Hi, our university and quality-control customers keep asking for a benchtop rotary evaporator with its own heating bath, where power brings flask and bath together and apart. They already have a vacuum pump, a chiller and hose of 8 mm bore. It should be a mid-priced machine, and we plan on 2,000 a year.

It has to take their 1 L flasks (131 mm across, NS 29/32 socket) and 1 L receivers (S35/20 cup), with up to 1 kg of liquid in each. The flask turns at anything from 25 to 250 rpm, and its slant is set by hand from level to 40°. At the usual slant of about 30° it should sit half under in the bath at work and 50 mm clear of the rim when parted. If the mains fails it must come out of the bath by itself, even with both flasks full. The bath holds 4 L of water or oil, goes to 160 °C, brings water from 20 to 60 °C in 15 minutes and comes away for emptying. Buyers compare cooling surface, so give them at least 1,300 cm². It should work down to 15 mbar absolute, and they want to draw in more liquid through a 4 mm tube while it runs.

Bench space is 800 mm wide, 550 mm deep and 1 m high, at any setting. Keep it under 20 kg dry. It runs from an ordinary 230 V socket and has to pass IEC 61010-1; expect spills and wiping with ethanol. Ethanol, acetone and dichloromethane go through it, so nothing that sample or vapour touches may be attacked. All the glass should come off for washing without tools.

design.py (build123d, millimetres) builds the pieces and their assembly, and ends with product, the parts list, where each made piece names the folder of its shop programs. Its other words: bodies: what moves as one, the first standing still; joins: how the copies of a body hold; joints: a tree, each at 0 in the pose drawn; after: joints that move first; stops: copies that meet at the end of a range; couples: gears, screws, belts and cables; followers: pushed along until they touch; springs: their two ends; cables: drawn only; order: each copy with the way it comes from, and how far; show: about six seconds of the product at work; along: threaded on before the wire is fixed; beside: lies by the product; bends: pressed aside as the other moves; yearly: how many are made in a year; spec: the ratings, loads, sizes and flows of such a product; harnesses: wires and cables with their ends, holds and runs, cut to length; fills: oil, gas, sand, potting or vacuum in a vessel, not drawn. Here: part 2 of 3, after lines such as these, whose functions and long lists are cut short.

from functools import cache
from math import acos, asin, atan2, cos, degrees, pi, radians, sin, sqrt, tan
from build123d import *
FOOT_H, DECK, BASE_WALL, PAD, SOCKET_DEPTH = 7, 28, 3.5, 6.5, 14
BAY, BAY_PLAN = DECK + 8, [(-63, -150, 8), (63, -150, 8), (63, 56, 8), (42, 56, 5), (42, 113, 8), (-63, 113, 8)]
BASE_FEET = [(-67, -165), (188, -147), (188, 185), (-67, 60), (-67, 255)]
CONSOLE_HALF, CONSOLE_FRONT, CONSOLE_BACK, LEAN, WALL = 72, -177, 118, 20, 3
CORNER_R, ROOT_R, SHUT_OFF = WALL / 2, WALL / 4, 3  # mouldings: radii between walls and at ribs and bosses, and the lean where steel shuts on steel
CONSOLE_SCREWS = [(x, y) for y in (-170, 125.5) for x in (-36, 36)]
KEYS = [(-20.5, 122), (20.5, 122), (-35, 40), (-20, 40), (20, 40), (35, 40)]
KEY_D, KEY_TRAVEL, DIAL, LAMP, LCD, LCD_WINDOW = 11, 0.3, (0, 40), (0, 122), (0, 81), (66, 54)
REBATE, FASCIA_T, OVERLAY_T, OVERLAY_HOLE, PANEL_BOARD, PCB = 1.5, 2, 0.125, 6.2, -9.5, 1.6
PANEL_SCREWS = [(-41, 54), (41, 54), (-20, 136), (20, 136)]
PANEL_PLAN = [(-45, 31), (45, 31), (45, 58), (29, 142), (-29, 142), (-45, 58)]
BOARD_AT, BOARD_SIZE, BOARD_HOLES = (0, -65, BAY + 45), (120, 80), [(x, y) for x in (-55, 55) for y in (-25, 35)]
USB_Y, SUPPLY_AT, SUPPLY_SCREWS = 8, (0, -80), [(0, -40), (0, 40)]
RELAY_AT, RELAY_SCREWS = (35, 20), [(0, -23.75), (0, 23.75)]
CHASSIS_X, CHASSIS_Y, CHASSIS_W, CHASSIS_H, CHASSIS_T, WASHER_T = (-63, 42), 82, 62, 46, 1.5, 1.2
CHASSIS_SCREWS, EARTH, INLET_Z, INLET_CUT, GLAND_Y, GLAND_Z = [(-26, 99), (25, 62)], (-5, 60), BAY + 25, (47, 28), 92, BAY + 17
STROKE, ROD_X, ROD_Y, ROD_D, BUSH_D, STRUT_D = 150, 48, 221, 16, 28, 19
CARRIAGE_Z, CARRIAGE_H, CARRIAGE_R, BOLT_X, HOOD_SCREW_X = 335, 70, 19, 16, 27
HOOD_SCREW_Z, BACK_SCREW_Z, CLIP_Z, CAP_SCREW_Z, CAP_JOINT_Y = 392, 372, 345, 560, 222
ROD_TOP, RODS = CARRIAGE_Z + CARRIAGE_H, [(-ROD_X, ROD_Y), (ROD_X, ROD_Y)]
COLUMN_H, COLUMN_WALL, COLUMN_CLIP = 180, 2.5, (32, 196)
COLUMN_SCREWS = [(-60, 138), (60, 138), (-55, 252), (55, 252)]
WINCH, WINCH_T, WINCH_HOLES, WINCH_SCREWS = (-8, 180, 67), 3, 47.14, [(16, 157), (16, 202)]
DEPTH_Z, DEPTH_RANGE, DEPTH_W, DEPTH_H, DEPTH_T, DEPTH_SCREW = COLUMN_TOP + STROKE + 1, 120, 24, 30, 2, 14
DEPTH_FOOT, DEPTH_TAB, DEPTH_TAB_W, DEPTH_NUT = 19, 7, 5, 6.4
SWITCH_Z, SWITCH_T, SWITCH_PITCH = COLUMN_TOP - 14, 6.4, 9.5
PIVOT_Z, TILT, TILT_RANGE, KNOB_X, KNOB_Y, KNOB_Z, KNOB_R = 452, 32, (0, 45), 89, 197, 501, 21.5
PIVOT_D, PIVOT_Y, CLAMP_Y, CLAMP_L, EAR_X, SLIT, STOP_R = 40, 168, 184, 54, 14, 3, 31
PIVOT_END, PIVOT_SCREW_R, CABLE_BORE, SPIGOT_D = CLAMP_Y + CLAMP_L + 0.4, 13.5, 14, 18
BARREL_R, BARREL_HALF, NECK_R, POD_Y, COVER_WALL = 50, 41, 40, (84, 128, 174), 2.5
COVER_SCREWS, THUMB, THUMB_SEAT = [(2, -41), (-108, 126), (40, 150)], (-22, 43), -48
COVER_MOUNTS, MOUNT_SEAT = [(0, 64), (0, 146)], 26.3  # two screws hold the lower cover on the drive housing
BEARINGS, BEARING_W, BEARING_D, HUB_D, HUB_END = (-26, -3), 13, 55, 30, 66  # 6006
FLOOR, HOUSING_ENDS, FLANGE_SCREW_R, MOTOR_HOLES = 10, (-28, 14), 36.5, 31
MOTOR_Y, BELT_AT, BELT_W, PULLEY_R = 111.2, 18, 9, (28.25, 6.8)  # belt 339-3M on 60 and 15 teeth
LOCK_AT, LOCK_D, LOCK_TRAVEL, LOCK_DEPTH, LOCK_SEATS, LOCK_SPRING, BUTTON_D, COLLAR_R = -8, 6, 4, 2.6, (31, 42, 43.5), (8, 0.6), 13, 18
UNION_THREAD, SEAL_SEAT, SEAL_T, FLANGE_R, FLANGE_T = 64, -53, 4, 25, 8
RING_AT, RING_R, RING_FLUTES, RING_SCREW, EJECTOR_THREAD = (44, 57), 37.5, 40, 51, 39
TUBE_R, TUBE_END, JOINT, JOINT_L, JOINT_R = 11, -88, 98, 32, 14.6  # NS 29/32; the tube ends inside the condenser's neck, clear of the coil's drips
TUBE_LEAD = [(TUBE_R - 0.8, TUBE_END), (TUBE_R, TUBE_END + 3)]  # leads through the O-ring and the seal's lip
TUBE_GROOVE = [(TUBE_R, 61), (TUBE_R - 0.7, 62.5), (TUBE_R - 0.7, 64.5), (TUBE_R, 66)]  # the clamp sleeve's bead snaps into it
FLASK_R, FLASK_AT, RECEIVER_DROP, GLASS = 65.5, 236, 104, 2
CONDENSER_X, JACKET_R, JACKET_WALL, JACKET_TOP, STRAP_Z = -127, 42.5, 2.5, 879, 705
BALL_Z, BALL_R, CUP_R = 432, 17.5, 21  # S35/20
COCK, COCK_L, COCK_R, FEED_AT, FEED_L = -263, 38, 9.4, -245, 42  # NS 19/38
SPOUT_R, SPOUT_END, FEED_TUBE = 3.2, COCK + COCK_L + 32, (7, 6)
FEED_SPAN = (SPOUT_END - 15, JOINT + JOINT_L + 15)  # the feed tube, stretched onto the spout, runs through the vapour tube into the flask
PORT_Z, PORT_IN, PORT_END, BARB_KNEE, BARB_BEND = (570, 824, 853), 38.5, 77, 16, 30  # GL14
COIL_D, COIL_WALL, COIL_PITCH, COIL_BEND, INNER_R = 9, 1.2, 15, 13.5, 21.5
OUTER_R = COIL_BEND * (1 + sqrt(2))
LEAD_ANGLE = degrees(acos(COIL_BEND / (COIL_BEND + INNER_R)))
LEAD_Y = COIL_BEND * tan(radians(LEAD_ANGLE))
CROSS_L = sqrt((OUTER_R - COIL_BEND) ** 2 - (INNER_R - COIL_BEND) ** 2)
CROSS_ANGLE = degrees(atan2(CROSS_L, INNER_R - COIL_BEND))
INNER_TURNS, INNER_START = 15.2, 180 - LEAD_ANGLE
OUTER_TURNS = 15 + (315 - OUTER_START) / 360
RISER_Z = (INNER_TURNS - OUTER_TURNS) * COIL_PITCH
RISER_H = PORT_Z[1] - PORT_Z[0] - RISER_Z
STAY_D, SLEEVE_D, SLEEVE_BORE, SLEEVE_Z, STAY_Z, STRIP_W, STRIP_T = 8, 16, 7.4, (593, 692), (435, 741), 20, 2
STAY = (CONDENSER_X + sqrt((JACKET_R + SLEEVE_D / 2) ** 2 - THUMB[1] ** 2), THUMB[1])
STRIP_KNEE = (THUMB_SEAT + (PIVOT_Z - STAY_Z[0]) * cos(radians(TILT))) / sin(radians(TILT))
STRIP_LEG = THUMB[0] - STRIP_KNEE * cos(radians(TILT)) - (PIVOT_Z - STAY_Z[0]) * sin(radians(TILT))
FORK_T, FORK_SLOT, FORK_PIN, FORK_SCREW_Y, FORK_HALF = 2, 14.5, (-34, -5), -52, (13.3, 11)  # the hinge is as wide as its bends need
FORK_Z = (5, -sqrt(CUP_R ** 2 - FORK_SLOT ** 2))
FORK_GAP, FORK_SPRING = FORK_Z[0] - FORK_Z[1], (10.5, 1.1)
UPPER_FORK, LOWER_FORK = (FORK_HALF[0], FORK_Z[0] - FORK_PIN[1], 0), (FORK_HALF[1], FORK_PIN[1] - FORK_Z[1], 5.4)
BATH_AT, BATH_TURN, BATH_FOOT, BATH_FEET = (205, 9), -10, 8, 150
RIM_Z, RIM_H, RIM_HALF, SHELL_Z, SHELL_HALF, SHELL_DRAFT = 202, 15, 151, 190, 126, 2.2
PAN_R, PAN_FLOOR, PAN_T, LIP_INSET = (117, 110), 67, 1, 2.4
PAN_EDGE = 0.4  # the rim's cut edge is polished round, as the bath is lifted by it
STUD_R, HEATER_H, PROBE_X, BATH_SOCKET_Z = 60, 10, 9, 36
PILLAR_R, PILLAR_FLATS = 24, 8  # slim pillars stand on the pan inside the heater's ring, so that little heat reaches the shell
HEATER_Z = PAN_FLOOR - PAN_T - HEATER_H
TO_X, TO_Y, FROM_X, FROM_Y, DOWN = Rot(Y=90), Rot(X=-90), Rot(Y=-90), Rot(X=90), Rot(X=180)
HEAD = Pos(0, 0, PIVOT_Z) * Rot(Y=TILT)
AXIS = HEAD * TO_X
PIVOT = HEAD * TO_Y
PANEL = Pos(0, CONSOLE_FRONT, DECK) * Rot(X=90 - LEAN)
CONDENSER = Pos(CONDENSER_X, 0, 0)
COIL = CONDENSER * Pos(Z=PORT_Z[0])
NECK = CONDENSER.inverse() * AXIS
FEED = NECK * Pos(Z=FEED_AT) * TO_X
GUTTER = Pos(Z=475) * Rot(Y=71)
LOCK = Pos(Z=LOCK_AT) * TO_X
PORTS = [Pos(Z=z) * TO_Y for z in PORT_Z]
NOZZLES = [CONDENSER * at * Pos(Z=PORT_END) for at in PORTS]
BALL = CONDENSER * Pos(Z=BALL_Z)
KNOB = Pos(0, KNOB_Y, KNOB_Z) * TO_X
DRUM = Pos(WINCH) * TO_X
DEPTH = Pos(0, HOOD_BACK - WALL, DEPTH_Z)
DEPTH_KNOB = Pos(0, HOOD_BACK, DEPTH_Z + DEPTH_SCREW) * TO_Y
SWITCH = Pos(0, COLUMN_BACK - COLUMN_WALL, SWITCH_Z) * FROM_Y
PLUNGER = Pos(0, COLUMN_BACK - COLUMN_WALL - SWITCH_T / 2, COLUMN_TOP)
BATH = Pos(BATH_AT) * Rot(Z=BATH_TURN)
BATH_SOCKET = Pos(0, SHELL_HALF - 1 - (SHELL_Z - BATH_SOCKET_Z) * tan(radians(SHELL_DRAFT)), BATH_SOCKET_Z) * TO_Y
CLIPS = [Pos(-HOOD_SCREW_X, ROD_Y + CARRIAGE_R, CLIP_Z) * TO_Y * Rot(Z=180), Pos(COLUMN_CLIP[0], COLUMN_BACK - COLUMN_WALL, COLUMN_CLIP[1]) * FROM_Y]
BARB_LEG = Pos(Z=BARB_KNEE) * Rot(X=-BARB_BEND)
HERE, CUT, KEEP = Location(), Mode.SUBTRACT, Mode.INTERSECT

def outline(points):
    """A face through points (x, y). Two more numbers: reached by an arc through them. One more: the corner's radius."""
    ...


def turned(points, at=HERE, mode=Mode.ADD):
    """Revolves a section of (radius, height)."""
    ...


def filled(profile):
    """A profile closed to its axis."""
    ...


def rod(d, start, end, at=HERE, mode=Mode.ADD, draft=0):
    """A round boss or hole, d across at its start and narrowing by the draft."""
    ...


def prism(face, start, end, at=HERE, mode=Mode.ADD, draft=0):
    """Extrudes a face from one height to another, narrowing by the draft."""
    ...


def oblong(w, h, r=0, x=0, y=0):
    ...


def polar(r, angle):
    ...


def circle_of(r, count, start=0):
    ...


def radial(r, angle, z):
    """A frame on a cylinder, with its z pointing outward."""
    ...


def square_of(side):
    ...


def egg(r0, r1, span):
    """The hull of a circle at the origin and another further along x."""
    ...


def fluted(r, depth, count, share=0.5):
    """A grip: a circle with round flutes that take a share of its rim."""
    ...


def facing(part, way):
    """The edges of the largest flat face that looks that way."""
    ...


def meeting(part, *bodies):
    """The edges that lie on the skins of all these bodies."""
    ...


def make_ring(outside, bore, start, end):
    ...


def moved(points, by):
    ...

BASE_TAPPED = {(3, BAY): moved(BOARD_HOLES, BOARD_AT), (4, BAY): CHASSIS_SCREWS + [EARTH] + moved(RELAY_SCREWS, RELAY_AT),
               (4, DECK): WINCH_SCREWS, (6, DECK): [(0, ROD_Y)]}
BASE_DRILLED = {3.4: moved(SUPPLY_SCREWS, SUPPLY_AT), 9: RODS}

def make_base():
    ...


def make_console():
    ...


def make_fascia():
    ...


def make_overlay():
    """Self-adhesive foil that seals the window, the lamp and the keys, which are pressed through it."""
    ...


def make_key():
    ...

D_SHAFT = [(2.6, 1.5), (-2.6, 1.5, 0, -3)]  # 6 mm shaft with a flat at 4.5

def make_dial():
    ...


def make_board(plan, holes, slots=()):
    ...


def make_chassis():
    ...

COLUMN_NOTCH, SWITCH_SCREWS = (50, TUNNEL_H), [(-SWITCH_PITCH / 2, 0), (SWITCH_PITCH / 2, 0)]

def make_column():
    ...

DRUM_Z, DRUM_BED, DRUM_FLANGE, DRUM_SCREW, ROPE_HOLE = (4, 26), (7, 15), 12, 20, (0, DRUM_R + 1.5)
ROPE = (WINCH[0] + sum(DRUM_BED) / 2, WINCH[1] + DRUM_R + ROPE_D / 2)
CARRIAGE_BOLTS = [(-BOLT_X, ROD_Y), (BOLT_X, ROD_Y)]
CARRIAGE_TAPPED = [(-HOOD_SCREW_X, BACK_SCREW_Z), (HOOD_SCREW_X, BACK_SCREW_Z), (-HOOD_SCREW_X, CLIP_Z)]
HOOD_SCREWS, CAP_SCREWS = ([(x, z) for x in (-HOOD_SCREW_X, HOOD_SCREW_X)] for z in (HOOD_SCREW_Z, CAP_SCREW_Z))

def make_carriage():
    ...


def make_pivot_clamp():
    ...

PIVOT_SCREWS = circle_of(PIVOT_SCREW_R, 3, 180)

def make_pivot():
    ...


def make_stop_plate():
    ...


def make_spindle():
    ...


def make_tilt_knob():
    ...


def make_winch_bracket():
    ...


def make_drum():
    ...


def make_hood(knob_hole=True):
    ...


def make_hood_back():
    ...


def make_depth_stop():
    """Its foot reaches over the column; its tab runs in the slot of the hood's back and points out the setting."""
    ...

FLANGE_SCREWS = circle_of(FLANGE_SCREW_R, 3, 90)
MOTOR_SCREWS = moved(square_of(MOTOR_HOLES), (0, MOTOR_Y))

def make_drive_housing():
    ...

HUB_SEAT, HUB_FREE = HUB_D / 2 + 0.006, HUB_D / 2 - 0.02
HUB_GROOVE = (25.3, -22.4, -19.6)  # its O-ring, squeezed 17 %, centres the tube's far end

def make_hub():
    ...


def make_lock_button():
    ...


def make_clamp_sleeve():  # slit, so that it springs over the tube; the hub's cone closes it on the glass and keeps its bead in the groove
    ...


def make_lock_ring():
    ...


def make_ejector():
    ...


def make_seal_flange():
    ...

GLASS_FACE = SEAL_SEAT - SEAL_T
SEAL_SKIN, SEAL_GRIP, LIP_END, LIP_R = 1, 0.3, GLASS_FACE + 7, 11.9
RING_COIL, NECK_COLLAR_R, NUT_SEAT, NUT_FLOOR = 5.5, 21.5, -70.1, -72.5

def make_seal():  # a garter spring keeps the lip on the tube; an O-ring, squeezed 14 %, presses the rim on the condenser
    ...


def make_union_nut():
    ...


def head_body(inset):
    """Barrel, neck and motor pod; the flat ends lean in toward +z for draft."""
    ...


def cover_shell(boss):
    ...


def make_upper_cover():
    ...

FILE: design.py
def make_lower_cover():
    with BuildPart() as lug:
        rod(13, 25, -THUMB_SEAT, Pos(THUMB), draft=1)
        add(head_body(COVER_WALL / 2), mode=CUT)
    with BuildPart() as bosses:
        with Locations(*COVER_MOUNTS):
            rod(12.6, 62, MOUNT_SEAT, draft=0.6)
        rod(BUTTON_D + 5, BARREL_R, LOCK_SEATS[2], Pos(X=LOCK_AT), draft=1)
        add(head_body(COVER_WALL / 2), mode=KEEP)
    with BuildPart() as p:
        add(cover_shell(10))
        add([lug.part, bosses.part])
        fillet(meeting(p, bosses.part, head_body(COVER_WALL)), ROOT_R)
        rod(BUTTON_D + 0.6, BARREL_R + 1, LOCK_SEATS[2], Pos(X=LOCK_AT), CUT, 0.6)
        with Locations(*COVER_MOUNTS):
            rod(9.2, 62, MOUNT_SEAT + COVER_WALL, mode=CUT, draft=0.6)
            rod(4.5, MOUNT_SEAT, MOUNT_SEAT + COVER_WALL, mode=CUT)
        turned(filled([(4.5, 25), (4.3, -THUMB_SEAT - 8), (3, -THUMB_SEAT - 8), (3, -THUMB_SEAT)]), Pos(THUMB), CUT)
        with Locations(*COVER_SCREWS):
            rod(8.2, 60, WALL, mode=CUT, draft=0.6)
            rod(4, 0, WALL, mode=CUT)
        mirror(about=Plane.XY, mode=Mode.REPLACE)
    return p.part


# ---- Glass. Profiles are (radius, height); stock is what grinding takes off.
def blow(*walls):
    """Fuses glass bodies, each (outside, inside, frame), and opens their rooms into each other."""
    for outer, _, at in walls:
        turned(filled(outer), at)
    for _, inner, at in walls:
        if inner:
            turned(filled(inner), at, CUT)


def vapour_tube(stock=0):
    end, r = JOINT + JOINT_L, JOINT_R + stock
    shaft = [(x + stock, z) for x, z in TUBE_LEAD + TUBE_GROOVE]
    return ([*shaft, (TUBE_R + stock, JOINT - 16, 3), (13, JOINT - 10, 3), (13, JOINT - 4), (16, JOINT - 4, 1), (16, JOINT - 1, 1), (r, JOINT), (r - JOINT_L / 20, end)],
            [(8.5, TUBE_END - 1), (8.5, JOINT - 15), (11, JOINT - 6), (10.5, end + 1)], HERE)


def pear(neck, r):
    x, z = polar(r, -30)
    return [(neck, FLASK_AT + z - (x - neck) / tan(radians(30)), 4), (x, FLASK_AT + z), (0, FLASK_AT + r, r, FLASK_AT)]


def flask(stock=0):
    r = JOINT_R - stock
    return ([(19.5, JOINT), (19.5, JOINT + 4, 0.5), (17, JOINT + 4)] + pear(15.5, FLASK_R),
            [(r + 0.05, JOINT - 1), (r - JOINT_L / 20, JOINT + JOINT_L)] + pear(13.3, FLASK_R - GLASS), HERE)


def on_ball(r, radius):
    return r, -sqrt(radius ** 2 - r ** 2)


def bulb(neck, r):
    return [(0, -RECEIVER_DROP - r), (neck, -RECEIVER_DROP + sqrt(r * r - neck * neck), r, -RECEIVER_DROP)]


def receiver(stock=0):
    r = BALL_R - stock
    return (bulb(17, FLASK_R) + [(13.5, -37), on_ball(13.5, CUP_R), (*on_ball(20.4, CUP_R), *on_ball(18, CUP_R)), (22, -4.5), (22, -2)],
            bulb(15.5, FLASK_R - GLASS) + [(11, -38), on_ball(11, r), (r, 0, *on_ball(15, r))], HERE)


def port(at, sealed):
    """A GL14 neck; a coolant port is sealed through the wall, to meet the coil."""
    start = PORT_IN if sealed else PORT_IN - 1
    return [(5.5, start), (5.5, PORT_END - 15), (7, PORT_END - 13), (7, PORT_END)], [(3.3, start - 1), (3.3, PORT_END - 15), (4, PORT_END + 1)], at


def steadies(turn):
    """Three pips on the wall keep that turn of the outer coil from swaying."""
    start = PORT_Z[0] + RISER_Z
    return [([(2.5, 0), (3.5, 3.7)], None, radial(OUTER_R + COIL_D / 2 + 0.2, -45 - angle, start + (turn + angle / 360) * COIL_PITCH)) for angle in (45, 165, 285)]


def jacket(stock=0):
    """Body, drive neck, the belly that drains the neck into the outlet, stopcock barrel and feed arm."""
    r, room, back = BALL_R + stock, JACKET_R - JACKET_WALL, GLASS_FACE - FLANGE_T
    tip, shoulder = BALL_Z + on_ball(12, BALL_R)[1], BALL_Z + FORK_Z[0]
    return [([(12 + stock, tip), (sqrt(r * r - FORK_Z[0] ** 2), shoulder, r, BALL_Z), (13.5, shoulder), (13.5, 474, 5), (JACKET_R, 494, 16), (JACKET_R, STRAP_Z)],
             [(10, tip - 1), (11, 475.5, 7), (room, 495.5, 14), (room, STRAP_Z + 1)], HERE),
            ([(25, -135), (20, -84, 10), (20, back - 9), (NECK_COLLAR_R, back - 5), (NECK_COLLAR_R, back), (FLANGE_R, back, 1), (FLANGE_R, GLASS_FACE + stock)],
             [(22.5, -136), (17, -84, 10), (17, GLASS_FACE + 1)], NECK),
            ([(11.5, 0), (15.5, 53), (0, 68.5, 11, 64)], [(9, -1), (13, 53), (0, 66, 9.2, 62.2)], GUTTER),
            ([(13.5, COCK), (13.5, COCK + 3, 1), (12, COCK + 4), (10.5, COCK + COCK_L, 3), (13, COCK + 44, 3), (14, -185)],
             [(COCK_R + 0.05 - stock, COCK - 1), (COCK_R - COCK_L / 20 - stock, COCK + COCK_L), (10.8, COCK + 45, 2), (11.8, -184)], NECK),
            ([(4, 7), (4, FEED_L - 11), (5, FEED_L - 10), (5, FEED_L)], [(2, 6), (2, FEED_L + 1)], FEED)]


def dome():
    r, room, top = JACKET_R, JACKET_R - JACKET_WALL, JACKET_TOP - JACKET_WALL
    return [([(r, STRAP_Z), (r, JACKET_TOP, 34), (0, JACKET_TOP)], [(room, STRAP_Z - 1), (room, top, 34 - JACKET_WALL), (0, top)], HERE), port(PORTS[2], False)]


def stopcock(stock=0):
    r, end = COCK_R + stock, COCK + COCK_L
    return [([(0, COCK - 27.5), (4.5, COCK - 14, 7.5, COCK - 20), (5, COCK - 6, 2), (r, COCK - 2), (r, COCK), (r - COCK_L / 20, end), (SPOUT_R, end + 5, 2),
              (SPOUT_R, SPOUT_END - 3), (SPOUT_R - 0.4, SPOUT_END)],
             [(0, COCK - 25), (2.2, COCK - 15.5, 5, COCK - 20), (2.5, COCK - 5), (6.5, COCK, 2), (5, end - 1, 2), (1.8, end + 4, 2), (1.8, SPOUT_END + 1)], HERE),
            ([(0, -15), (4, -15, 3), (4, 15, 3), (0, 15)], None, Pos(Z=COCK - 20) * TO_Y)]


JACKET_INSIDE, DOME_INSIDE = [port(PORTS[0], True), *steadies(2)], [port(PORTS[1], True), *steadies(13)]


def make_glass(walls, inside=()):
    with BuildPart() as p:
        blow(*walls)
        blow(*inside)
    return p.part


def make_stopcock():
    with BuildPart() as p:
        blow(*stopcock())
        rod(4, 0, COCK_R, Pos(Z=FEED_AT) * TO_Y, CUT)  # a quarter turn from the feed arm: shut
    return p.part


def glass_tube(path, heading):
    with BuildSketch(Plane(path @ 0, z_dir=heading)) as bore:
        Circle(COIL_D / 2)
        Circle(COIL_D / 2 - COIL_WALL, mode=CUT)
    sweep(bore.sketch, path, is_frenet=isinstance(path, Helix))


def make_coil_inlet():
    with BuildPart() as p:
        with BuildLine() as path:
            Line((0, PORT_IN), (0, LEAD_Y))
            JernArc((0, LEAD_Y), (0, -1), COIL_BEND, -LEAD_ANGLE)
        glass_tube(path.wire(), (0, -1, 0))
    return p.part


def make_inner_coil():
    high = INNER_TURNS * COIL_PITCH
    with BuildPart() as p:
        with BuildLine(mode=Mode.PRIVATE):
            helix = Helix(COIL_PITCH, high, INNER_R)
        glass_tube(helix, (0, 1, 0))
        with BuildLine(mode=Mode.PRIVATE) as crossing:
            Line((INNER_R, 0), (INNER_R, CROSS_L))
            JernArc((INNER_R, CROSS_L), (0, 1), COIL_BEND, CROSS_ANGLE)
        top = Pos(Z=high) * Rot(Z=360 * INNER_TURNS) * crossing.wire()
        glass_tube(top, top % 0)
    return p.part


def make_outer_coil():
    with BuildPart() as p:
        with BuildLine(mode=Mode.PRIVATE):
            helix = Helix(COIL_PITCH, OUTER_TURNS * COIL_PITCH, OUTER_R, lefthand=True)
        glass_tube(helix, (0, -1, 0))
    return p.part


def make_coil_elbow():
    with BuildPart() as p:
        with BuildLine() as path:
            JernArc((COIL_BEND, 0), (1, 0), COIL_BEND, -135)
        glass_tube(path.wire(), (1, 0, 0))
    return p.part


def make_riser():
    with BuildPart() as p:
        with BuildLine() as path:
            TangentArc((COIL_BEND, 0, 0), (0, 0, COIL_BEND), tangent=(-1, 0, 0))
            FilletPolyline((0, 0, COIL_BEND), (0, 0, RISER_H), (0, PORT_IN, RISER_H), radius=COIL_BEND)
        glass_tube(path.wire(), (-1, 0, 0))
    return p.part


# ---- Fittings
BARB_L, BARB_R, SHANK_R = 24, 6, 3.5  # the cap is threaded on over the crests and round the slim knee
BARB_PINS = [([(8, -30), (8, 0), (2.35, 0), (2.2, BARB_KNEE), (1.6, BARB_KNEE + 1.5)], HERE), ([(2.1, 0), (2.4, BARB_L), (5, BARB_L), (5, BARB_L + 15)], BARB_LEG)]
GASKET, BARB_FLANGE, PORT_CAP, FEED_CAP = (12.2, 7, 2), 2, (14, 10, 15, 9.5), (10, 7.5, 10, 4.3)
FEED_GASKET, SQUEEZED = (9.8, 3.8, GASKET[2]), 0.85 * GASKET[2]  # each cap squeezes a gasket; the feed cap's seals round a 4 mm tube
BARBS = [at * Pos(Z=SQUEEZED) for at in NOZZLES]


def make_gasket(outside, bore, thick):
    return make_ring(outside, bore, 0, thick)


def make_cap(thread, r, deep, hole=0):
    """A ribbed screw cap; its ceiling is at z = 0."""
    with BuildPart() as p:
        prism(fluted(r, 0.5, 20), -deep, 2.5, draft=0.6)
        rod(thread, -deep, 0, mode=CUT)
        if hole:
            rod(hole, 0, 2.5, mode=CUT)
    return p.part


def make_hose_barb():  # for hose of 8 bore
    with BuildPart() as p:
        turned(filled([(BARB_R, 0), (BARB_R, BARB_FLANGE - 0.2), (4.7, BARB_FLANGE), (SHANK_R, BARB_FLANGE + 1.2), (SHANK_R, BARB_KNEE)]))
        with Locations(BARB_LEG):
            Sphere(SHANK_R + 0.1)
        turned([(0, 0), (SHANK_R, 0), (SHANK_R, 8), (4.6, 8.3), (3.9, 13), (4.6, 13.3), (3.9, 18), (4.6, 18.3), (3.6, BARB_L), (0, BARB_L)], BARB_LEG)
        for profile, at in BARB_PINS:
            turned(filled(profile), at, CUT)
    return p.part


CLIP_GAP = (JOINT - 4, JOINT + 4)


def make_joint_clip():
    back, front = CLIP_GAP
    with BuildPart() as p:
        for r, face, out in ((13.3, back, back - 3), (17.3, front, front + 3)):
            turned([(r, face), (r, out, 1.4), (r + 3.2, out, 1.4), (r + 3.2, face)])
        for z, half in (((back - 4, back), 11.6), ((front, front + 4), 15.2)):
            prism(outline([(-half, 0), (half, 0), (half, 9), (half + 8, 25), (-half - 8, 25), (-half, 9)]), *z, mode=CUT)
        loop = outline([(15, back), (15, back - 2.6), (28, back - 2.6, 6), (28, front + 2.6, 6), (19, front + 2.6), (19, front), (25.4, front, 3.4), (25.4, back, 3.4)])
        for angle in (0, 180, 270):
            prism(loop, -1.8, 1.8, Rot(Z=angle) * FROM_Y)
    return p.part


def fork_plan(half, hole):
    neck, y, r = half - 2 * FORK_T, FORK_SCREW_Y, FORK_SLOT
    with BuildSketch() as s:
        add(outline([(0, -r), (r, 0, *polar(r, -45)), (r, 18, 2), (21, 18, 3), (25, -12, 15), (neck, -26, 2), (neck, y), (0, y)]))
        mirror(about=Plane.YZ)
        with Locations((0, y)):
            Circle(9)
            if hole:
                Circle(hole / 2, mode=CUT)
    return s.face()


EAR_W = 10


def make_fork(half, reach, hole=0):
    """Its gripping face is z = 0, and two ears reach up to the pin."""
    t, top = FORK_T, reach + EAR_W / 2
    with BuildPart() as p:
        ears = outline([(-half, top), (-half, -t, 2 * t), (half, -t, 2 * t), (half, top), (half - t, top), (half - t, 0, t), (t - half, 0, t), (t - half, top)])
        prism(ears, -EAR_W / 2, EAR_W / 2, Pos(0, FORK_PIN[0]) * FROM_Y)
        fillet(p.edges().filter_by(Axis.X).group_by(Axis.Z)[-1], 4)
        prism(fork_plan(half, hole), -t, 0)
        rod(3.2, -half, half, Pos(0, FORK_PIN[0], reach) * TO_X, CUT)
    return p.part


STAY_SHAPE = [(2, -10), (2.5, -9.5), (2.5, 0), (STAY_D / 2, 0), (STAY_D / 2, STAY_Z[1] - STAY_Z[0] - 1), (STAY_D / 2 - 1, STAY_Z[1] - STAY_Z[0])]


def make_stay():
    with BuildPart() as p:
        turned(filled(STAY_SHAPE))
    return p.part


def make_stay_bracket():
    """Its origin is the knee of its upper face."""
    t, eye, leg = STRIP_T, STAY[0] - STRIP_KNEE, Rot(Y=TILT)
    x, z = polar(STRIP_LEG + 10, -TILT)
    dx, dz = polar(t, -90 - TILT)
    with BuildPart() as p:
        section = outline([(eye - 10, 0), (0, 0, 2 * t), (x, z), (x + dx, z + dz), (-t * tan(radians(TILT / 2)), -t, t), (eye - 10, -t)])
        prism(section, -STRIP_W / 2, STRIP_W / 2, FROM_Y)
        for at in (Pos(eye, 0), leg * Pos(STRIP_LEG, 0)):
            rod(5.5, -t, 0, at, CUT)
    return p.part


# ---- Bath
def cushion(half, corner, r, inset=0):
    """A square with bowed sides and round corners."""
    bow = (corner ** 2 + (half - corner) ** 2) / (2 * (half - corner))
    corner = (half - bow + sqrt(2 * (bow - inset) ** 2 - (half - bow) ** 2)) / 2
    return outline([(*polar(corner * sqrt(2), a + 45), *polar(half - inset, a), r - inset) for a in (0, 90, 180, 270)])


def rim_plan(inset):
    return cushion(RIM_HALF, 120, 50, inset)


def make_pan(edge=PAN_EDGE):
    (mouth, foot), t = PAN_R, PAN_T
    with BuildPart() as p:
        for inset, mode in ((0, Mode.ADD), (t, CUT)):
            with BuildPart(mode=mode) as rim:
                prism(rim_plan(inset), RIM_Z - RIM_H, RIM_Z - inset, draft=3)
                fillet(facing(rim, (0, 0, 1)), 5 - inset)
        if edge:
            fillet(p.edges().group_by(Axis.Z)[0], edge)
        rod(2 * mouth + 24, RIM_Z - t, RIM_Z, mode=CUT)
        turned([(0, PAN_FLOOR), (foot, PAN_FLOOR, 25), (mouth, RIM_Z, 9), (mouth + 12, RIM_Z),
                (mouth + 12, RIM_Z - t), (mouth + 0.95 * t, RIM_Z - t, 9 - t), (foot + 0.95 * t, PAN_FLOOR - t, 25 + t), (0, PAN_FLOOR - t)])
    return p.part


STUDS, SOCKET_SEAT = circle_of(PILLAR_R, 3, 30), [(10.2, -3.5), (10.3, 0), (14, 0), (16, 70)]
HEATER_STUDS = circle_of(STUD_R, 6)  # the heater is bedded in heat-transfer paste for 300 C, and drawn up on spring washers


@cache
def bath_room():
    with BuildPart() as p:
        prism(cushion(SHELL_HALF, 105, 40, WALL + 0.5), SHELL_Z, BATH_FOOT + WALL, draft=SHELL_DRAFT)
        fillet(facing(p, (0, 0, -1)), 7)
        prism(oblong(30, 44, 4, y=7), -3.5, 0, BATH_SOCKET, CUT, 3)  # a flat seat for the socket's nut
    return p.part


def make_bath_shell():
    low = SHELL_Z - 34
    with BuildPart() as lip:  # the skirt under the rim dips to a grip at front and back
        prism(rim_plan(LIP_INSET), SHELL_Z, low, draft=0.8)
        prism(rim_plan(LIP_INSET + WALL), low, SHELL_Z - WALL, mode=CUT, draft=0.8)
        wave = [(160, SHELL_Z - 6), (80, SHELL_Z - 6, 150), (0, low - 2, 70), (-80, SHELL_Z - 6, 150), (-160, SHELL_Z - 6)]
        prism(outline(wave + [(-160, low - 9), (160, low - 9)]), -160, 160, FROM_Y, CUT)
    with BuildPart() as panels:
        for angle in (-90, 0, 90):
            prism(outline([(-73, 0), (73, 0), (62, 97, 18), (-62, 97, 18)]), 90, SHELL_HALF, Rot(Z=angle) * FROM_Y)
        prism(cushion(SHELL_HALF, 105, 40, 1.4), SHELL_Z, -1, mode=CUT, draft=SHELL_DRAFT)
    with BuildPart() as p:
        prism(cushion(SHELL_HALF, 105, 40), SHELL_Z, BATH_FOOT, draft=SHELL_DRAFT)
        fillet(facing(p, (0, 0, -1)), 10)
        add(panels.part, mode=CUT)
        add(lip.part)
        fillet(p.faces().filter_by(Axis.Z).sort_by(Axis.Z)[-2].edges(), CORNER_R)
        with BuildPart() as rib:  # a rib carries the pan by its cool outer rim
            prism(rim_plan(7), SHELL_Z, RIM_Z - PAN_T, draft=1)
            prism(rim_plan(9), RIM_Z - PAN_T, SHELL_Z, mode=CUT, draft=1)
        fillet(meeting(p, rib.part, lip.part), ROOT_R)
        add(bath_room(), mode=CUT)
        fillet(meeting(p, bath_room(), lip.part), CORNER_R + WALL)
        for d, places in ((5.5, STUDS), (4, circle_of(85, 12))):  # screws, and vents that also drain
            with Locations(*places):
                rod(d, BATH_FOOT, BATH_FOOT + WALL, mode=CUT)
        turned(filled(SOCKET_SEAT), BATH_SOCKET, CUT)
    return p.part


# ---- Bought parts
HEADS = {"ISO4762": {3: (5.5, 3), 4: (7, 4), 5: (8.5, 5), 6: (10, 6)}, "ISO7380": {8: (14, 4.4)},
         "ISO7045": {2: (4, 1.6), 3: (5.6, 2.4), 4: (8, 3.1), 5: (9.5, 3.7)}, "TAPPING": {2.9: (5.5, 2.4), 3.5: (6.6, 2.9), 4.2: (8, 3.5)}}
SCREWS = {"Rod screw": ("ISO7380", 8, 20), "Carriage bolt": ("ISO4762", 6, 80), "Pivot screw": ("ISO4762", 5, 80), "Stop screw": ("ISO4762", 5, 6),
          "Column screw": ("ISO4762", 5, 16), "Flange screw": ("ISO4762", 4, 12), "Pan screw": ("ISO7045", 5, 12),
          "Screw M4x10": ("ISO7045", 4, 10), "Screw M4x8": ("ISO7045", 4, 8), "Screw M3x8": ("ISO7045", 3, 8), "Switch screw": ("ISO7045", 2, 12), "Motor screw": ("ISO4762", 3, 10),
          "Panel screw": ("TAPPING", 2.9, 8), "Cover screw": ("TAPPING", 3.5, 13), "Back screw": ("TAPPING", 4.2, 16), "Hood screw": ("TAPPING", 4.2, 50)}


def hexagon(flats):
    return outline(circle_of(flats / sqrt(3), 6))


@cache
def make_screw(name):
    kind, d, length = SCREWS[name]
    head, high = HEADS[kind][d]
    with BuildPart() as p:
        turned([(0, -length), (d / 2, -length), (d / 2, 0), (head / 2, 0), (head / 2, high, high * (0.1 if kind == "ISO4762" else 0.6)), (0, high)])
        prism(hexagon(0.75 * d), high / 2, high, mode=CUT)
    return p.part


def make_nut(d, flats, high):
    with BuildPart() as p:
        prism(hexagon(flats), 0, high)
        rod(d, 0, high, mode=CUT)
    return p.part


def make_stepped(*steps, holes=()):
    """A round part from steps and holes, each (diameter, start, end)."""
    with BuildPart() as p:
        for step in steps:
            rod(*step)
        for hole in holes:
            rod(*hole, mode=CUT)
    return p.part


def make_unit(blocks, holes=(), bosses=()):
    """A boxed unit from blocks (plan, start, end), and bosses and holes (diameter, start, end, places)."""
    with BuildPart() as p:
        for block in blocks:
            prism(*block)
        for rounds, mode in ((bosses, Mode.ADD), (holes, CUT)):
            for *size, places in rounds:
                with Locations(*places):
                    rod(*size, mode=mode)
    return p.part


def make_torus(bore, cord):
    with BuildPart() as p:
        Torus((bore + cord) / 2, cord / 2)
    return p.part


def make_garter_spring(bore, coil, wire):
    with BuildPart() as p:
        with BuildSketch(Plane.XZ), Locations(((bore + coil) / 2, 0)):
            Circle(coil / 2)
            Circle(coil / 2 - wire, mode=CUT)
        revolve(revolution_arc=357)
    return p.part


def make_band(r0, r1, span, thick, wide):
    with BuildPart() as p:
        prism(egg(r0 + thick, r1 + thick, span), 0, wide)
        prism(egg(r0, r1, span), 0, wide, mode=CUT)
    return p.part


if __name__ == "__main__":
    O = [(0, 0)]
    LOW = CARRIAGE_Z - STROKE
    MOTOR, ON_PANEL = AXIS * Pos(0, MOTOR_Y), PANEL * Pos(Z=PANEL_BOARD)
    GLAND = Pos(CHASSIS_X[1], GLAND_Y, GLAND_Z) * TO_X
    UNDER_PAN = BATH * Pos(Z=PAN_FLOOR - PAN_T)

    foot = make_stepped((32, 0, FOOT_H), holes=[(10, 0, FOOT_H - 3), (4.5, 0, FOOT_H)])
    guide = make_stepped((ROD_D - 0.02, DECK - SOCKET_DEPTH, ROD_TOP), holes=[(8, 0, DECK + 8), (8, ROD_TOP - 22, ROD_TOP)])
    collar = make_ring(28, ROD_D, LOW - 12, LOW) - Pos(Z=LOW - 6) * FROM_Y * make_stepped((6, 0, 14))
    strut = make_stepped((STRUT_D, LOW + 10, ROD_TOP), (6, ROD_TOP, ROD_TOP + 8), holes=[(6.1, LOW, ROD_TOP - 20)])
    strut_rod = make_stepped((6, DECK - 8, LOW + 40))
    stepper = make_unit([(oblong(60, 60, 5), -56, 0)], [(4, -9, 0, square_of(WINCH_HOLES)), (8.1, -20, 2, O)], [(38.1, 0, 1.6, O)])
    motor = make_unit([(oblong(42, 42, 4), FLOOR - 85, FLOOR)], [(3, FLOOR - 7, FLOOR, square_of(MOTOR_HOLES)), (5.1, -10, FLOOR + 2, O)], [(22, FLOOR, FLOOR + 2, O)])
    belt_end = BELT_AT + BELT_W + 0.5
    hub_pulley = make_stepped((2 * PULLEY_R[0], BELT_AT - 1, belt_end), (42, belt_end, 36), holes=[(HUB_D, 0, 36)]) - Pos(Z=32) * FROM_Y * make_stepped((4, 0, 22))
    motor_pulley = make_stepped((17, BELT_AT - 1.5, BELT_AT - 0.5), (2 * PULLEY_R[1], BELT_AT - 1, belt_end), (17, belt_end, 36), holes=[(5, 0, 36)]) - Pos(Z=32) * FROM_X * make_stepped((4, 0, 9))
    switch = SWITCH * make_unit([(oblong(20, 16, y=5), 0, SWITCH_T)], [(2.4, 0, SWITCH_T, SWITCH_SCREWS)]) - PLUNGER * make_stepped((3.1, -11, 0))
    supply = make_unit([(oblong(97, 115, y=-7), 0, 30), (oblong(97, 129), 0, 16)], [(3, 0, 6, SUPPLY_SCREWS)])
    relay = make_unit([(oblong(45, 58), 0, 3), (oblong(45, 38), 0, 23)], [(4.5, 0, 3, RELAY_SCREWS)])
    inlet = make_unit([(oblong(32, 56, 2), 0, 3), (oblong(INLET_CUT[1] - 0.2, INLET_CUT[0] - 0.2), -24, 0), (oblong(19, 12, 1, y=17), 3, 6)]) - Pos(0, -8, -13) * extrude(oblong(17, 25, 3), 16)
    standoff = make_unit([(hexagon(5.5), 0, BOARD_AT[2] - BAY)], [(3, BOARD_AT[2] - BAY - 9, BOARD_AT[2] - BAY, O)], [(3, -6, 0, O)])
    key_switch = make_unit([(oblong(6, 6), 0, 3.5)], [(3.6, 2 - KEY_TRAVEL, 3.5, O)])
    encoder = make_unit([(oblong(12, 12), 0, 6.5)], [(6.1, 2.5, 10, O)], [(7, 6.5, 9.5, O)])
    encoder_shaft = make_unit([(outline(D_SHAFT), 11, 17.5)], bosses=[(6, 3, 11, O)])
    cable_clip = make_unit([(oblong(19, 10, 0, 4.5), 0, 1.5), (oblong(8, 10, 0, 10), 0, 8)], [(4.5, 0, 2, O)]) - Pos(10, 0, 4) * TO_Y * make_stepped((4.6, -5, 5))
    heater = make_unit([], [(70, -HEATER_H, 0, O), (5.5, -HEATER_H, 0, HEATER_STUDS)], [(160, -HEATER_H, 0, O)])
    key, barb, port_cap, stud = make_key(), make_hose_barb(), make_cap(*PORT_CAP), make_stepped((5, -16, 0))
    set_screw = make_stepped((4, -6, 0), holes=[(2, -2, 0)])
    knurled_screw = make_unit([(fluted(8, 0.3, 24), 0, 3.5)], bosses=[(4, -25, 0, O)])

    assembly = Compound(children=[
        make_base(),  # Base-1
        *[Pos(at) * foot for at in BASE_FEET],  # Foot
        make_console(),  # Console-1
        PANEL * make_fascia(),  # Fascia-1
        PANEL * Pos(Z=FASCIA_T - REBATE) * make_overlay(),  # Overlay-1
        *[PANEL * Pos(at) * key for at in KEYS],  # Key
        PANEL * Pos(DIAL) * make_dial(),  # Dial-1
        ON_PANEL * Pos(Z=-PCB) * make_board(outline(PANEL_PLAN), PANEL_SCREWS, moved([(0, -5.6), (0, 5.6)], DIAL)),  # Panel board-1
        *[ON_PANEL * Pos(at) * key_switch for at in KEYS],  # Key switch
        *[ON_PANEL * Pos(at) * make_stepped((3.5, 2, 5)) for at in KEYS],  # Key plunger
        ON_PANEL * Pos(DIAL) * encoder,  # Encoder-1
        ON_PANEL * Pos(DIAL) * encoder_shaft,  # Encoder shaft-1
        ON_PANEL * Pos(LCD) * make_unit([(oblong(70, 58), 0, 7.7)]),  # Display-1
        ON_PANEL * Pos(*LAMP, 4) * make_unit([(oblong(3, 0.5), -4, 0)], bosses=[(3.8, 0, 1, O), (3, 1, 5.1, O)]),  # Lamp-1
        Pos(BOARD_AT) * make_board(oblong(*BOARD_SIZE), BOARD_HOLES),  # Control board-1
        *[Pos(*at, BAY) * standoff for at in BASE_TAPPED[3, BAY]],  # Standoff
        Pos(*SUPPLY_AT, BAY) * supply,  # Power supply-1
        Pos(*RELAY_AT, BAY) * relay,  # Relay-1
        Pos(Z=BAY) * make_chassis(),  # Chassis-1
        Pos(CHASSIS_X[0], CHASSIS_Y, INLET_Z) * FROM_X * inlet,  # Mains inlet-1
        GLAND * make_unit([(hexagon(19), 0, 3.5)], [(7, -8, 25, O)], [(16, -8, 0, O), (15.2, 0, 25, O), (21.2, 5.5, 20, O)]),  # Gland-1
        GLAND * Pos(Z=-CHASSIS_T - 5) * make_nut(16, 22, 5),  # Gland nut-1
        Pos(Z=DECK) * make_column(),  # Column-1
        *[Pos(at) * guide for at in RODS],  # Guide rod
        *[Pos(*at, ROD_TOP) * make_ring(24, 8.4, 0, 2) for at in RODS],  # Stop washer
        Pos(RODS[1]) * collar,  # Stop collar-1
        Pos(*RODS[1], LOW - 6) * FROM_Y * Pos(Z=ROD_D / 2 + 6) * make_stepped((6, -6, 0), holes=[(3, -3, 0)]),  # Collar screw-1
        make_carriage(),  # Carriage-1
        *[Pos(*at, CARRIAGE_Z) * make_ring(BUSH_D - 0.03, ROD_D + 0.04, 0, CARRIAGE_H) for at in RODS],  # Ball bushing
        Pos(0, ROD_Y) * strut,  # Gas spring-1
        Pos(0, ROD_Y) * strut_rod,  # Gas spring rod-1
        make_winch_bracket(),  # Winch bracket-1
        DRUM * stepper,  # Lift motor-1
        DRUM * (make_stepped((7.98, -20, 24)) - Pos(-4.5, 0, 19) * Box(2, 8, 10)),  # Lift motor shaft-1
        DRUM * make_drum(),  # Drum-1
        Pos(*ROPE, CARRIAGE_Z) * make_stepped((6, -14, 0), (4, 0, 7)),  # Rope terminal-1
        switch,  # Limit switch-1
        PLUNGER * make_stepped((3, -6, 4)),  # Limit plunger-1
        *[at * cable_clip for at in CLIPS],  # Cable clip
        Pos(Z=PIVOT_Z) * make_pivot_clamp(),  # Pivot clamp-1
        KNOB * make_spindle(),  # Clamp spindle-1
        KNOB * Pos(Z=KNOB_X) * make_tilt_knob(),  # Tilt knob-1
        make_hood(),  # Hood-1
        make_hood_back(),  # Hood back-1
        DEPTH * make_depth_stop(),  # Depth stop-1
        DEPTH_KNOB * Pos(Z=-WALL - DEPTH_T) * DOWN * make_stepped((DEPTH_NUT, -0.9, 0), (8.7, 0, 2), holes=[(5, -1, 2)]),  # Depth nut-1
        DEPTH_KNOB * make_unit([(fluted(10, 0.3, 30), 0, 4)], bosses=[(5, -10, 0, O)]),  # Depth screw-1
        PIVOT * make_pivot(),  # Pivot-1
        PIVOT * Pos(Z=PIVOT_END) * make_stop_plate(),  # Stop plate-1
        AXIS * make_drive_housing(),  # Drive housing-1
        *[AXIS * Pos(Z=z) * make_ring(BEARING_D, 38.4, 0, BEARING_W) for z in BEARINGS],  # Bearing outer
        *[AXIS * Pos(Z=z) * make_ring(38, HUB_D, 0, BEARING_W) for z in BEARINGS],  # Bearing inner
        AXIS * make_hub(),  # Hub-1
        AXIS * LOCK * make_lock_button(),  # Lock button-1
        AXIS * LOCK * Pos(Z=LOCK_SEATS[0]) * make_ring(LOCK_SPRING[0], LOCK_SPRING[0] - 2 * LOCK_SPRING[1], 0, LOCK_SEATS[1] - LOCK_SEATS[0]),  # Button spring-1
        AXIS * hub_pulley,  # Hub pulley-1
        MOTOR * motor,  # Drive motor-1
        MOTOR * make_stepped((4.98, -10, 35)),  # Drive motor shaft-1
        MOTOR * motor_pulley,  # Motor pulley-1
        AXIS * Pos(Z=BELT_AT) * Rot(Z=90) * make_band(*PULLEY_R, MOTOR_Y, 1.3, BELT_W),  # Belt-1
        AXIS * Pos(Z=32) * FROM_Y * Pos(Z=HUB_FREE + 6) * set_screw,  # Set screw-1
        MOTOR * Pos(Z=32) * FROM_X * Pos(Z=8.49) * set_screw,  # Set screw-2
        DRUM * Pos(Z=DRUM_SCREW) * FROM_X * Pos(Z=9.5) * set_screw,  # Set screw-3
        AXIS * make_seal_flange(),  # Seal flange-1
        HEAD * make_upper_cover(),  # Upper cover-1
        HEAD * make_lower_cover(),  # Lower cover-1
        AXIS * make_clamp_sleeve(),  # Clamp sleeve-1
        AXIS * make_lock_ring(),  # Lock ring-1
        AXIS * make_ejector(),  # Ejector nut-1
        AXIS * make_glass([vapour_tube()]),  # Vapour tube-1
        AXIS * make_glass([flask()]),  # Flask-1
        AXIS * make_joint_clip(),  # Joint clip-1
        AXIS * make_seal(),  # Lip seal-1
        AXIS * Pos(Z=LIP_END - 1.5) * make_garter_spring(2 * LIP_R - 0.04, 1.8, 0.3),  # Lip spring-1
        AXIS * Pos(Z=SEAL_SEAT - (SEAL_T - SEAL_SKIN) / 2) * make_torus(44, 3.5),  # Seal O-ring-1
        AXIS * Pos(Z=sum(HUB_GROOVE[1:]) / 2) * make_torus(22, 2),  # Hub O-ring-1
        AXIS * Pos(Z=GLASS_FACE - FLANGE_T - RING_COIL / 2) * make_garter_spring(2 * NECK_COLLAR_R + 0.2, RING_COIL, 0.7),  # Spring ring-1
        AXIS * Rot(Z=-22.5) * make_union_nut(),  # Union nut-1

        CONDENSER * make_glass(jacket(), JACKET_INSIDE),  # Condenser jacket-1
        CONDENSER * make_glass(dome(), DOME_INSIDE),  # Condenser dome-1
        COIL * make_coil_inlet(),  # Coil inlet-1
        COIL * Rot(Z=INNER_START) * make_inner_coil(),  # Inner coil-1
        COIL * Pos(Z=RISER_Z) * Rot(Z=-45) * make_outer_coil(),  # Outer coil-1
        COIL * Pos(Z=RISER_Z) * make_coil_elbow(),  # Coil elbow-1
        COIL * Pos(Z=RISER_Z) * make_riser(),  # Riser-1
        *[at * make_gasket(*GASKET) for at in NOZZLES[:2]],  # Gasket
        NOZZLES[2] * make_gasket(*GASKET),  # Vacuum gasket-1
        *[at * barb for at in BARBS],  # Hose barb
        *[at * Pos(Z=BARB_FLANGE) * port_cap for at in BARBS],  # Port cap
        AXIS * make_stopcock(),  # Stopcock-1
        AXIS * make_ring(*FEED_TUBE, *FEED_SPAN),  # Feed tube-1
        CONDENSER * FEED * Pos(Z=FEED_L) * make_gasket(*FEED_GASKET),  # Feed gasket-1
        CONDENSER * FEED * Pos(Z=FEED_L + SQUEEZED) * make_cap(*FEED_CAP),  # Feed cap-1
        BALL * make_glass([receiver()]),  # Receiver-1
        BALL * Pos(Z=FORK_Z[0]) * Rot(Y=180) * make_fork(*UPPER_FORK),  # Upper fork-1
        BALL * Pos(Z=FORK_Z[1]) * make_fork(*LOWER_FORK),  # Lower fork-1
        BALL * Pos(FORK_HALF[0], *FORK_PIN) * TO_X * make_stepped((3, -27, 0), (5.2, 0, 1.8), (5.2, -28.8, -27)),  # Fork rivet-1
        BALL * Pos(0, FORK_SCREW_Y, FORK_Z[1]) * make_stepped((5.4, -0.9, 0), (7.9, 0, 2), holes=[(4, -1, 2)]),  # Fork nut-1
        BALL * Pos(0, FORK_SCREW_Y, FORK_Z[1]) * make_ring(FORK_SPRING[0], FORK_SPRING[0] - 2 * FORK_SPRING[1], 0, FORK_GAP),  # Fork spring-1
        BALL * Pos(0, FORK_SCREW_Y, FORK_Z[0] - 25) * DOWN * knurled_screw,  # Lock screw-1
        Pos(STRIP_KNEE, STAY[1], STAY_Z[0]) * make_stay_bracket(),  # Stay bracket-1
        Pos(*STAY, STAY_Z[0]) * make_stay(),  # Stay-1
        Pos(*STAY, STAY_Z[0] - STRIP_T) * DOWN * make_nut(5, 8, 4.7),  # Nut M5-1
        Pos(STAY) * make_ring(SLEEVE_D, SLEEVE_BORE, *SLEEVE_Z),  # Stay sleeve-1
        CONDENSER * Pos(Z=STRAP_Z - 12.5) * Rot(Z=degrees(atan2(STAY[1], STAY[0] - CONDENSER_X))) * make_band(JACKET_R, STAY_D / 2, JACKET_R + SLEEVE_D / 2, 2.5, 25),  # Strap-1
        HEAD * Pos(*THUMB, THUMB_SEAT) * DOWN * make_ring(6, 5, -8, 0),  # Insert-1
        HEAD * Pos(*THUMB, THUMB_SEAT - STRIP_T) * DOWN * make_unit([(fluted(12.5, 1.2, 12), 11, 22)], bosses=[(5, -10, 0, O), (12, 0, 11, O)]),  # Thumb screw-1
        BATH * make_bath_shell(),  # Bath shell-1
        BATH * make_pan(),  # Pan-1
        *[BATH * Pos(*at, BATH_FOOT) * make_stepped((28, -BATH_FOOT, 0)) for at in square_of(BATH_FEET)],  # Bath foot
        UNDER_PAN * heater,  # Heater-1
        *[UNDER_PAN * Pos(at) * stud for at in STUDS + [(-PROBE_X, 0), (PROBE_X, 0)] + HEATER_STUDS],  # Weld stud
        *[BATH * Pos(*at, BATH_FOOT + WALL) * make_nut(5, PILLAR_FLATS, PAN_FLOOR - PAN_T - BATH_FOOT - WALL) for at in STUDS],  # Pillar
        UNDER_PAN * Pos(PROBE_X, 0) * make_unit([(oblong(10, 20, 2, y=5), -4, 0)], [(5.3, -4, 0, O)]),  # Probe-1
        *[UNDER_PAN * Pos(x, 0, z) * DOWN * make_nut(5, 8, 4.7) for x, z in ((PROBE_X, -4), (-PROBE_X, -WASHER_T))],  # Nut M5
        *[BATH * Pos(*at, HEATER_Z) * make_ring(11, 5.3, -WASHER_T, 0) for at in HEATER_STUDS],  # Spring washer
        *[BATH * Pos(*at, HEATER_Z - WASHER_T) * DOWN * make_nut(5, 8, 4.7) for at in HEATER_STUDS],  # Nut M5
        UNDER_PAN * Pos(-PROBE_X, 0) * make_ring(10, 5.3, -WASHER_T, 0),  # Lock washer M5-1
        BATH * BATH_SOCKET * make_stepped((20, -14, 0), (26, 0, 3), (17, 3, 12)),  # Bath socket-1
        BATH * BATH_SOCKET * Pos(Z=-7.5) * make_nut(20, 24, 4),  # Socket nut-1
        BATH * BATH_SOCKET * make_stepped((22, 4, 18), (18, 18, 44), holes=[(17, 4, 12)]),  # Bath plug-1
        *[Pos(*at, z) * way * make_screw("Rod screw") for z, way in ((FOOT_H + 2, DOWN), (ROD_TOP + 2, HERE)) for at in RODS],  # Rod screw
        *[Pos(*at, CARRIAGE_Z) * DOWN * make_screw("Carriage bolt") for at in CARRIAGE_BOLTS],  # Carriage bolt
        *[Pos(*at, DECK - BASE_WALL) * DOWN * make_screw("Column screw") for at in COLUMN_SCREWS],  # Column screw
        *[PIVOT * Pos(*at, PIVOT_END + 3) * make_screw("Pivot screw") for at in PIVOT_SCREWS],  # Pivot screw
        Pos(0, CLAMP_Y + CLAMP_L, PIVOT_Z - STOP_R) * TO_Y * make_screw("Stop screw"),  # Stop screw-1
        AXIS * Pos(Z=RING_SCREW) * FROM_Y * Pos(Z=HUB_FREE + 25) * knurled_screw,  # Ring screw-1
        *[AXIS * Pos(*at, -33) * DOWN * make_screw("Flange screw") for at in FLANGE_SCREWS],  # Flange screw
        *[BATH * Pos(*at, BATH_FOOT) * DOWN * make_screw("Pan screw") for at in STUDS],  # Pan screw
        *[Pos(*at, FOOT_H - 3) * DOWN * make_screw("Screw M4x10") for at in BASE_FEET],  # Screw M4x10
        *[DRUM * Pos(*at, WINCH_T) * make_screw("Screw M4x10") for at in square_of(WINCH_HOLES)],  # Screw M4x10
        *[Pos(*at, DECK + WINCH_T) * make_screw("Screw M4x10") for at in WINCH_SCREWS],  # Screw M4x10
        *[Pos(*at, BAY + 3) * make_screw("Screw M4x10") for at in moved(RELAY_SCREWS, RELAY_AT)],  # Screw M4x10
        *[Pos(x, ROD_Y + CARRIAGE_R + WALL, z) * TO_Y * make_screw("Screw M4x10") for x, z in CARRIAGE_TAPPED[:2]],  # Screw M4x10
        CLIPS[1] * Pos(Z=-COLUMN_WALL) * DOWN * make_screw("Screw M4x10"),  # Screw M4x10
        CLIPS[1] * Pos(Z=1.5) * make_nut(4, 7, 3.2),  # Nut M4-1
        *[Pos(*at, BAY + CHASSIS_T) * make_screw("Screw M4x8") for at in CHASSIS_SCREWS],  # Screw M4x8
        CLIPS[0] * Pos(Z=1.5) * make_screw("Screw M4x8"),  # Screw M4x8
        *[HEAD * Pos(*at, -MOUNT_SEAT - COVER_WALL) * DOWN * make_screw("Screw M4x8") for at in COVER_MOUNTS],  # Screw M4x8
        Pos(*EARTH, BAY + CHASSIS_T) * make_ring(8, 4.3, 0, WASHER_T),  # Lock washer M4-1
        Pos(*EARTH, BAY + CHASSIS_T + WASHER_T) * make_screw("Screw M4x8"),  # Earth screw-1
        *[Pos(BOARD_AT) * Pos(*at, PCB) * make_screw("Screw M3x8") for at in BOARD_HOLES],  # Screw M3x8
        *[Pos(*at, BAY - BASE_WALL) * DOWN * make_screw("Screw M3x8") for at in BASE_DRILLED[3.4]],  # Screw M3x8
        *[AXIS * Pos(*at, HOUSING_ENDS[1]) * make_ring(7, 3.2, 0, 0.5) for at in MOTOR_SCREWS],  # Motor washer
        *[AXIS * Pos(*at, HOUSING_ENDS[1] + 0.5) * make_screw("Motor screw") for at in MOTOR_SCREWS],  # Motor screw
        *[SWITCH * Pos(*at, -COLUMN_WALL) * DOWN * make_screw("Switch screw") for at in SWITCH_SCREWS],  # Switch screw
        *[SWITCH * Pos(*at, SWITCH_T) * make_nut(2, 4, 1.6) for at in SWITCH_SCREWS],  # Nut M2
        *[ON_PANEL * Pos(*at, -PCB) * DOWN * make_screw("Panel screw") for at in PANEL_SCREWS],  # Panel screw
        *[Pos(*at, DECK - BASE_WALL) * DOWN * make_screw("Cover screw") for at in CONSOLE_SCREWS],  # Cover screw
        *[HEAD * Pos(*at, -WALL) * DOWN * make_screw("Cover screw") for at in COVER_SCREWS],  # Cover screw
        *[Pos(x, ROD_Y + CARRIAGE_R, z) * TO_Y * make_screw("Hood screw") for x, z in HOOD_SCREWS],  # Hood screw
        *[Pos(x, CAP_JOINT_Y + WALL, z) * TO_Y * make_screw("Back screw") for x, z in CAP_SCREWS],  # Back screw
    ])


def made(name, material, finish, **more):
    return {name: {"folder": name.lower().replace(" ", "_"), "material": material, "finish": finish, **more}}


def bought(names, what, finish=None, material=None, **more):
    looks = {k: v for k, v in (("finish", finish), ("material", material)) if v}
    return {name: {"bought": what, **looks, **(more if not k else {})} for k, name in enumerate(names.split(", "))}


def thread(male, d, pitch, start, end, at=HERE):
    return {"male": male, "d": d, "pitch": pitch, "from": point(at, 0, 0, start), "to": point(at, 0, 0, end)}


def point(frame, x=0, y=0, z=0):
    return [round(v, 3) for v in (frame * Pos(x, y, z)).position]


def way(frame, x=0, y=0, z=1):
    return [round(v, 6) for v in (frame * Pos(x, y, z)).position - frame.position]


def copies(names):
    """Spells out "Base, Foot 1-4, Nut 2"."""
    out = []
    for item in names.split(", "):
        name, _, span = item.rpartition(" ")
        if item[0] == "@":
            out.append(item)
        elif span[0].isdigit():
            out += [f"{name}-{k}" for k in range(int(span.split("-")[0]), int(span.split("-")[-1]) + 1)]
        else:
            out.append(item + "-1")
    return out


def put(names, side=None, travel=40, **more):
    return {"put": copies(names), **({"from": side, "travel": travel} if side else {}), **more}


def group(name, *steps):
    return {"group": name, "steps": list(steps)}


def joined(names, to, how):
    return [[name, *copies(to), how] for name in copies(names)]


def joint(name, kind, on, at, axis, span=None, **more):
    return {"name": name, "type": kind, "on": on, "moves": name, "at": at, "axis": axis, **({"range": span} if span else {}), **more}


def end(on, by, at, out, **more):
    return {"on": copies(on)[0], "by": by, "at": at, "out": out, **more}


def taped(on, at, along):
    return {"by": "tape", "on": copies(on)[0], "at": at, "along": along}


def loom(name, ref, unit, via, nets, wires, cover=None, after="Pivot screw-1", **holds):
    """Pin for pin from a plug of the control board to one unit; wires are (size and colour, amps)."""
    return {"name": name, "after": after, "ends": {"board": {"board": "Control board-1", "ref": ref, "fitted_in_place": cover == "braid"}, "unit": unit}, "holds": holds,
            "runs": [{"via": ["board", *via, "unit"], **({"cover": cover} if cover else {})}],
            "wires": [[net, f"board.{k}", f"unit.{k}", *wire] for k, (net, wire) in enumerate(zip(nets.split(), wires), 1)]}


def act(name, moved_joint, grip, at, hold, by, *curve):
    return {"act": name, "joint": moved_joint, "from": curve[0][0], "to": curve[-1][0], "grip": copies(grip)[0], "at": at, "hold": copies(hold)[0],
            "by": [copies(cause) if ", " in cause else cause for cause in by], "curve": [list(p) for p in curve], "source": "worked"}


def wired(size, colours, amps=0.05):
    return [(f"{size} {colour}", amps) for colour in colours.split()]


ABOVE, BELOW, LEFT, RIGHT, FRONT, BACK = [0, 0, 1], [0, 0, -1], [-1, 0, 0], [1, 0, 0], [0, -1, 0], [0, 1, 0]
FLASK_SIDE, COOL_SIDE, OVER, UNDER = way(AXIS), way(AXIS * DOWN), way(HEAD), way(HEAD * DOWN)
FACE, BEHIND = way(PANEL), way(PANEL * DOWN)
BORO, ALU, PROFILE, INOX, HOUSING = "borosilicate glass 3.3", "aluminium 6061-T6", "aluminium 6063-T6", "stainless steel 304", "PBT-GF30 V0"
WHITE, GREY, RED, BLACK = "#ecebe8 plastic", "#9da3ab plastic", "#e0261c plastic", "black plastic"
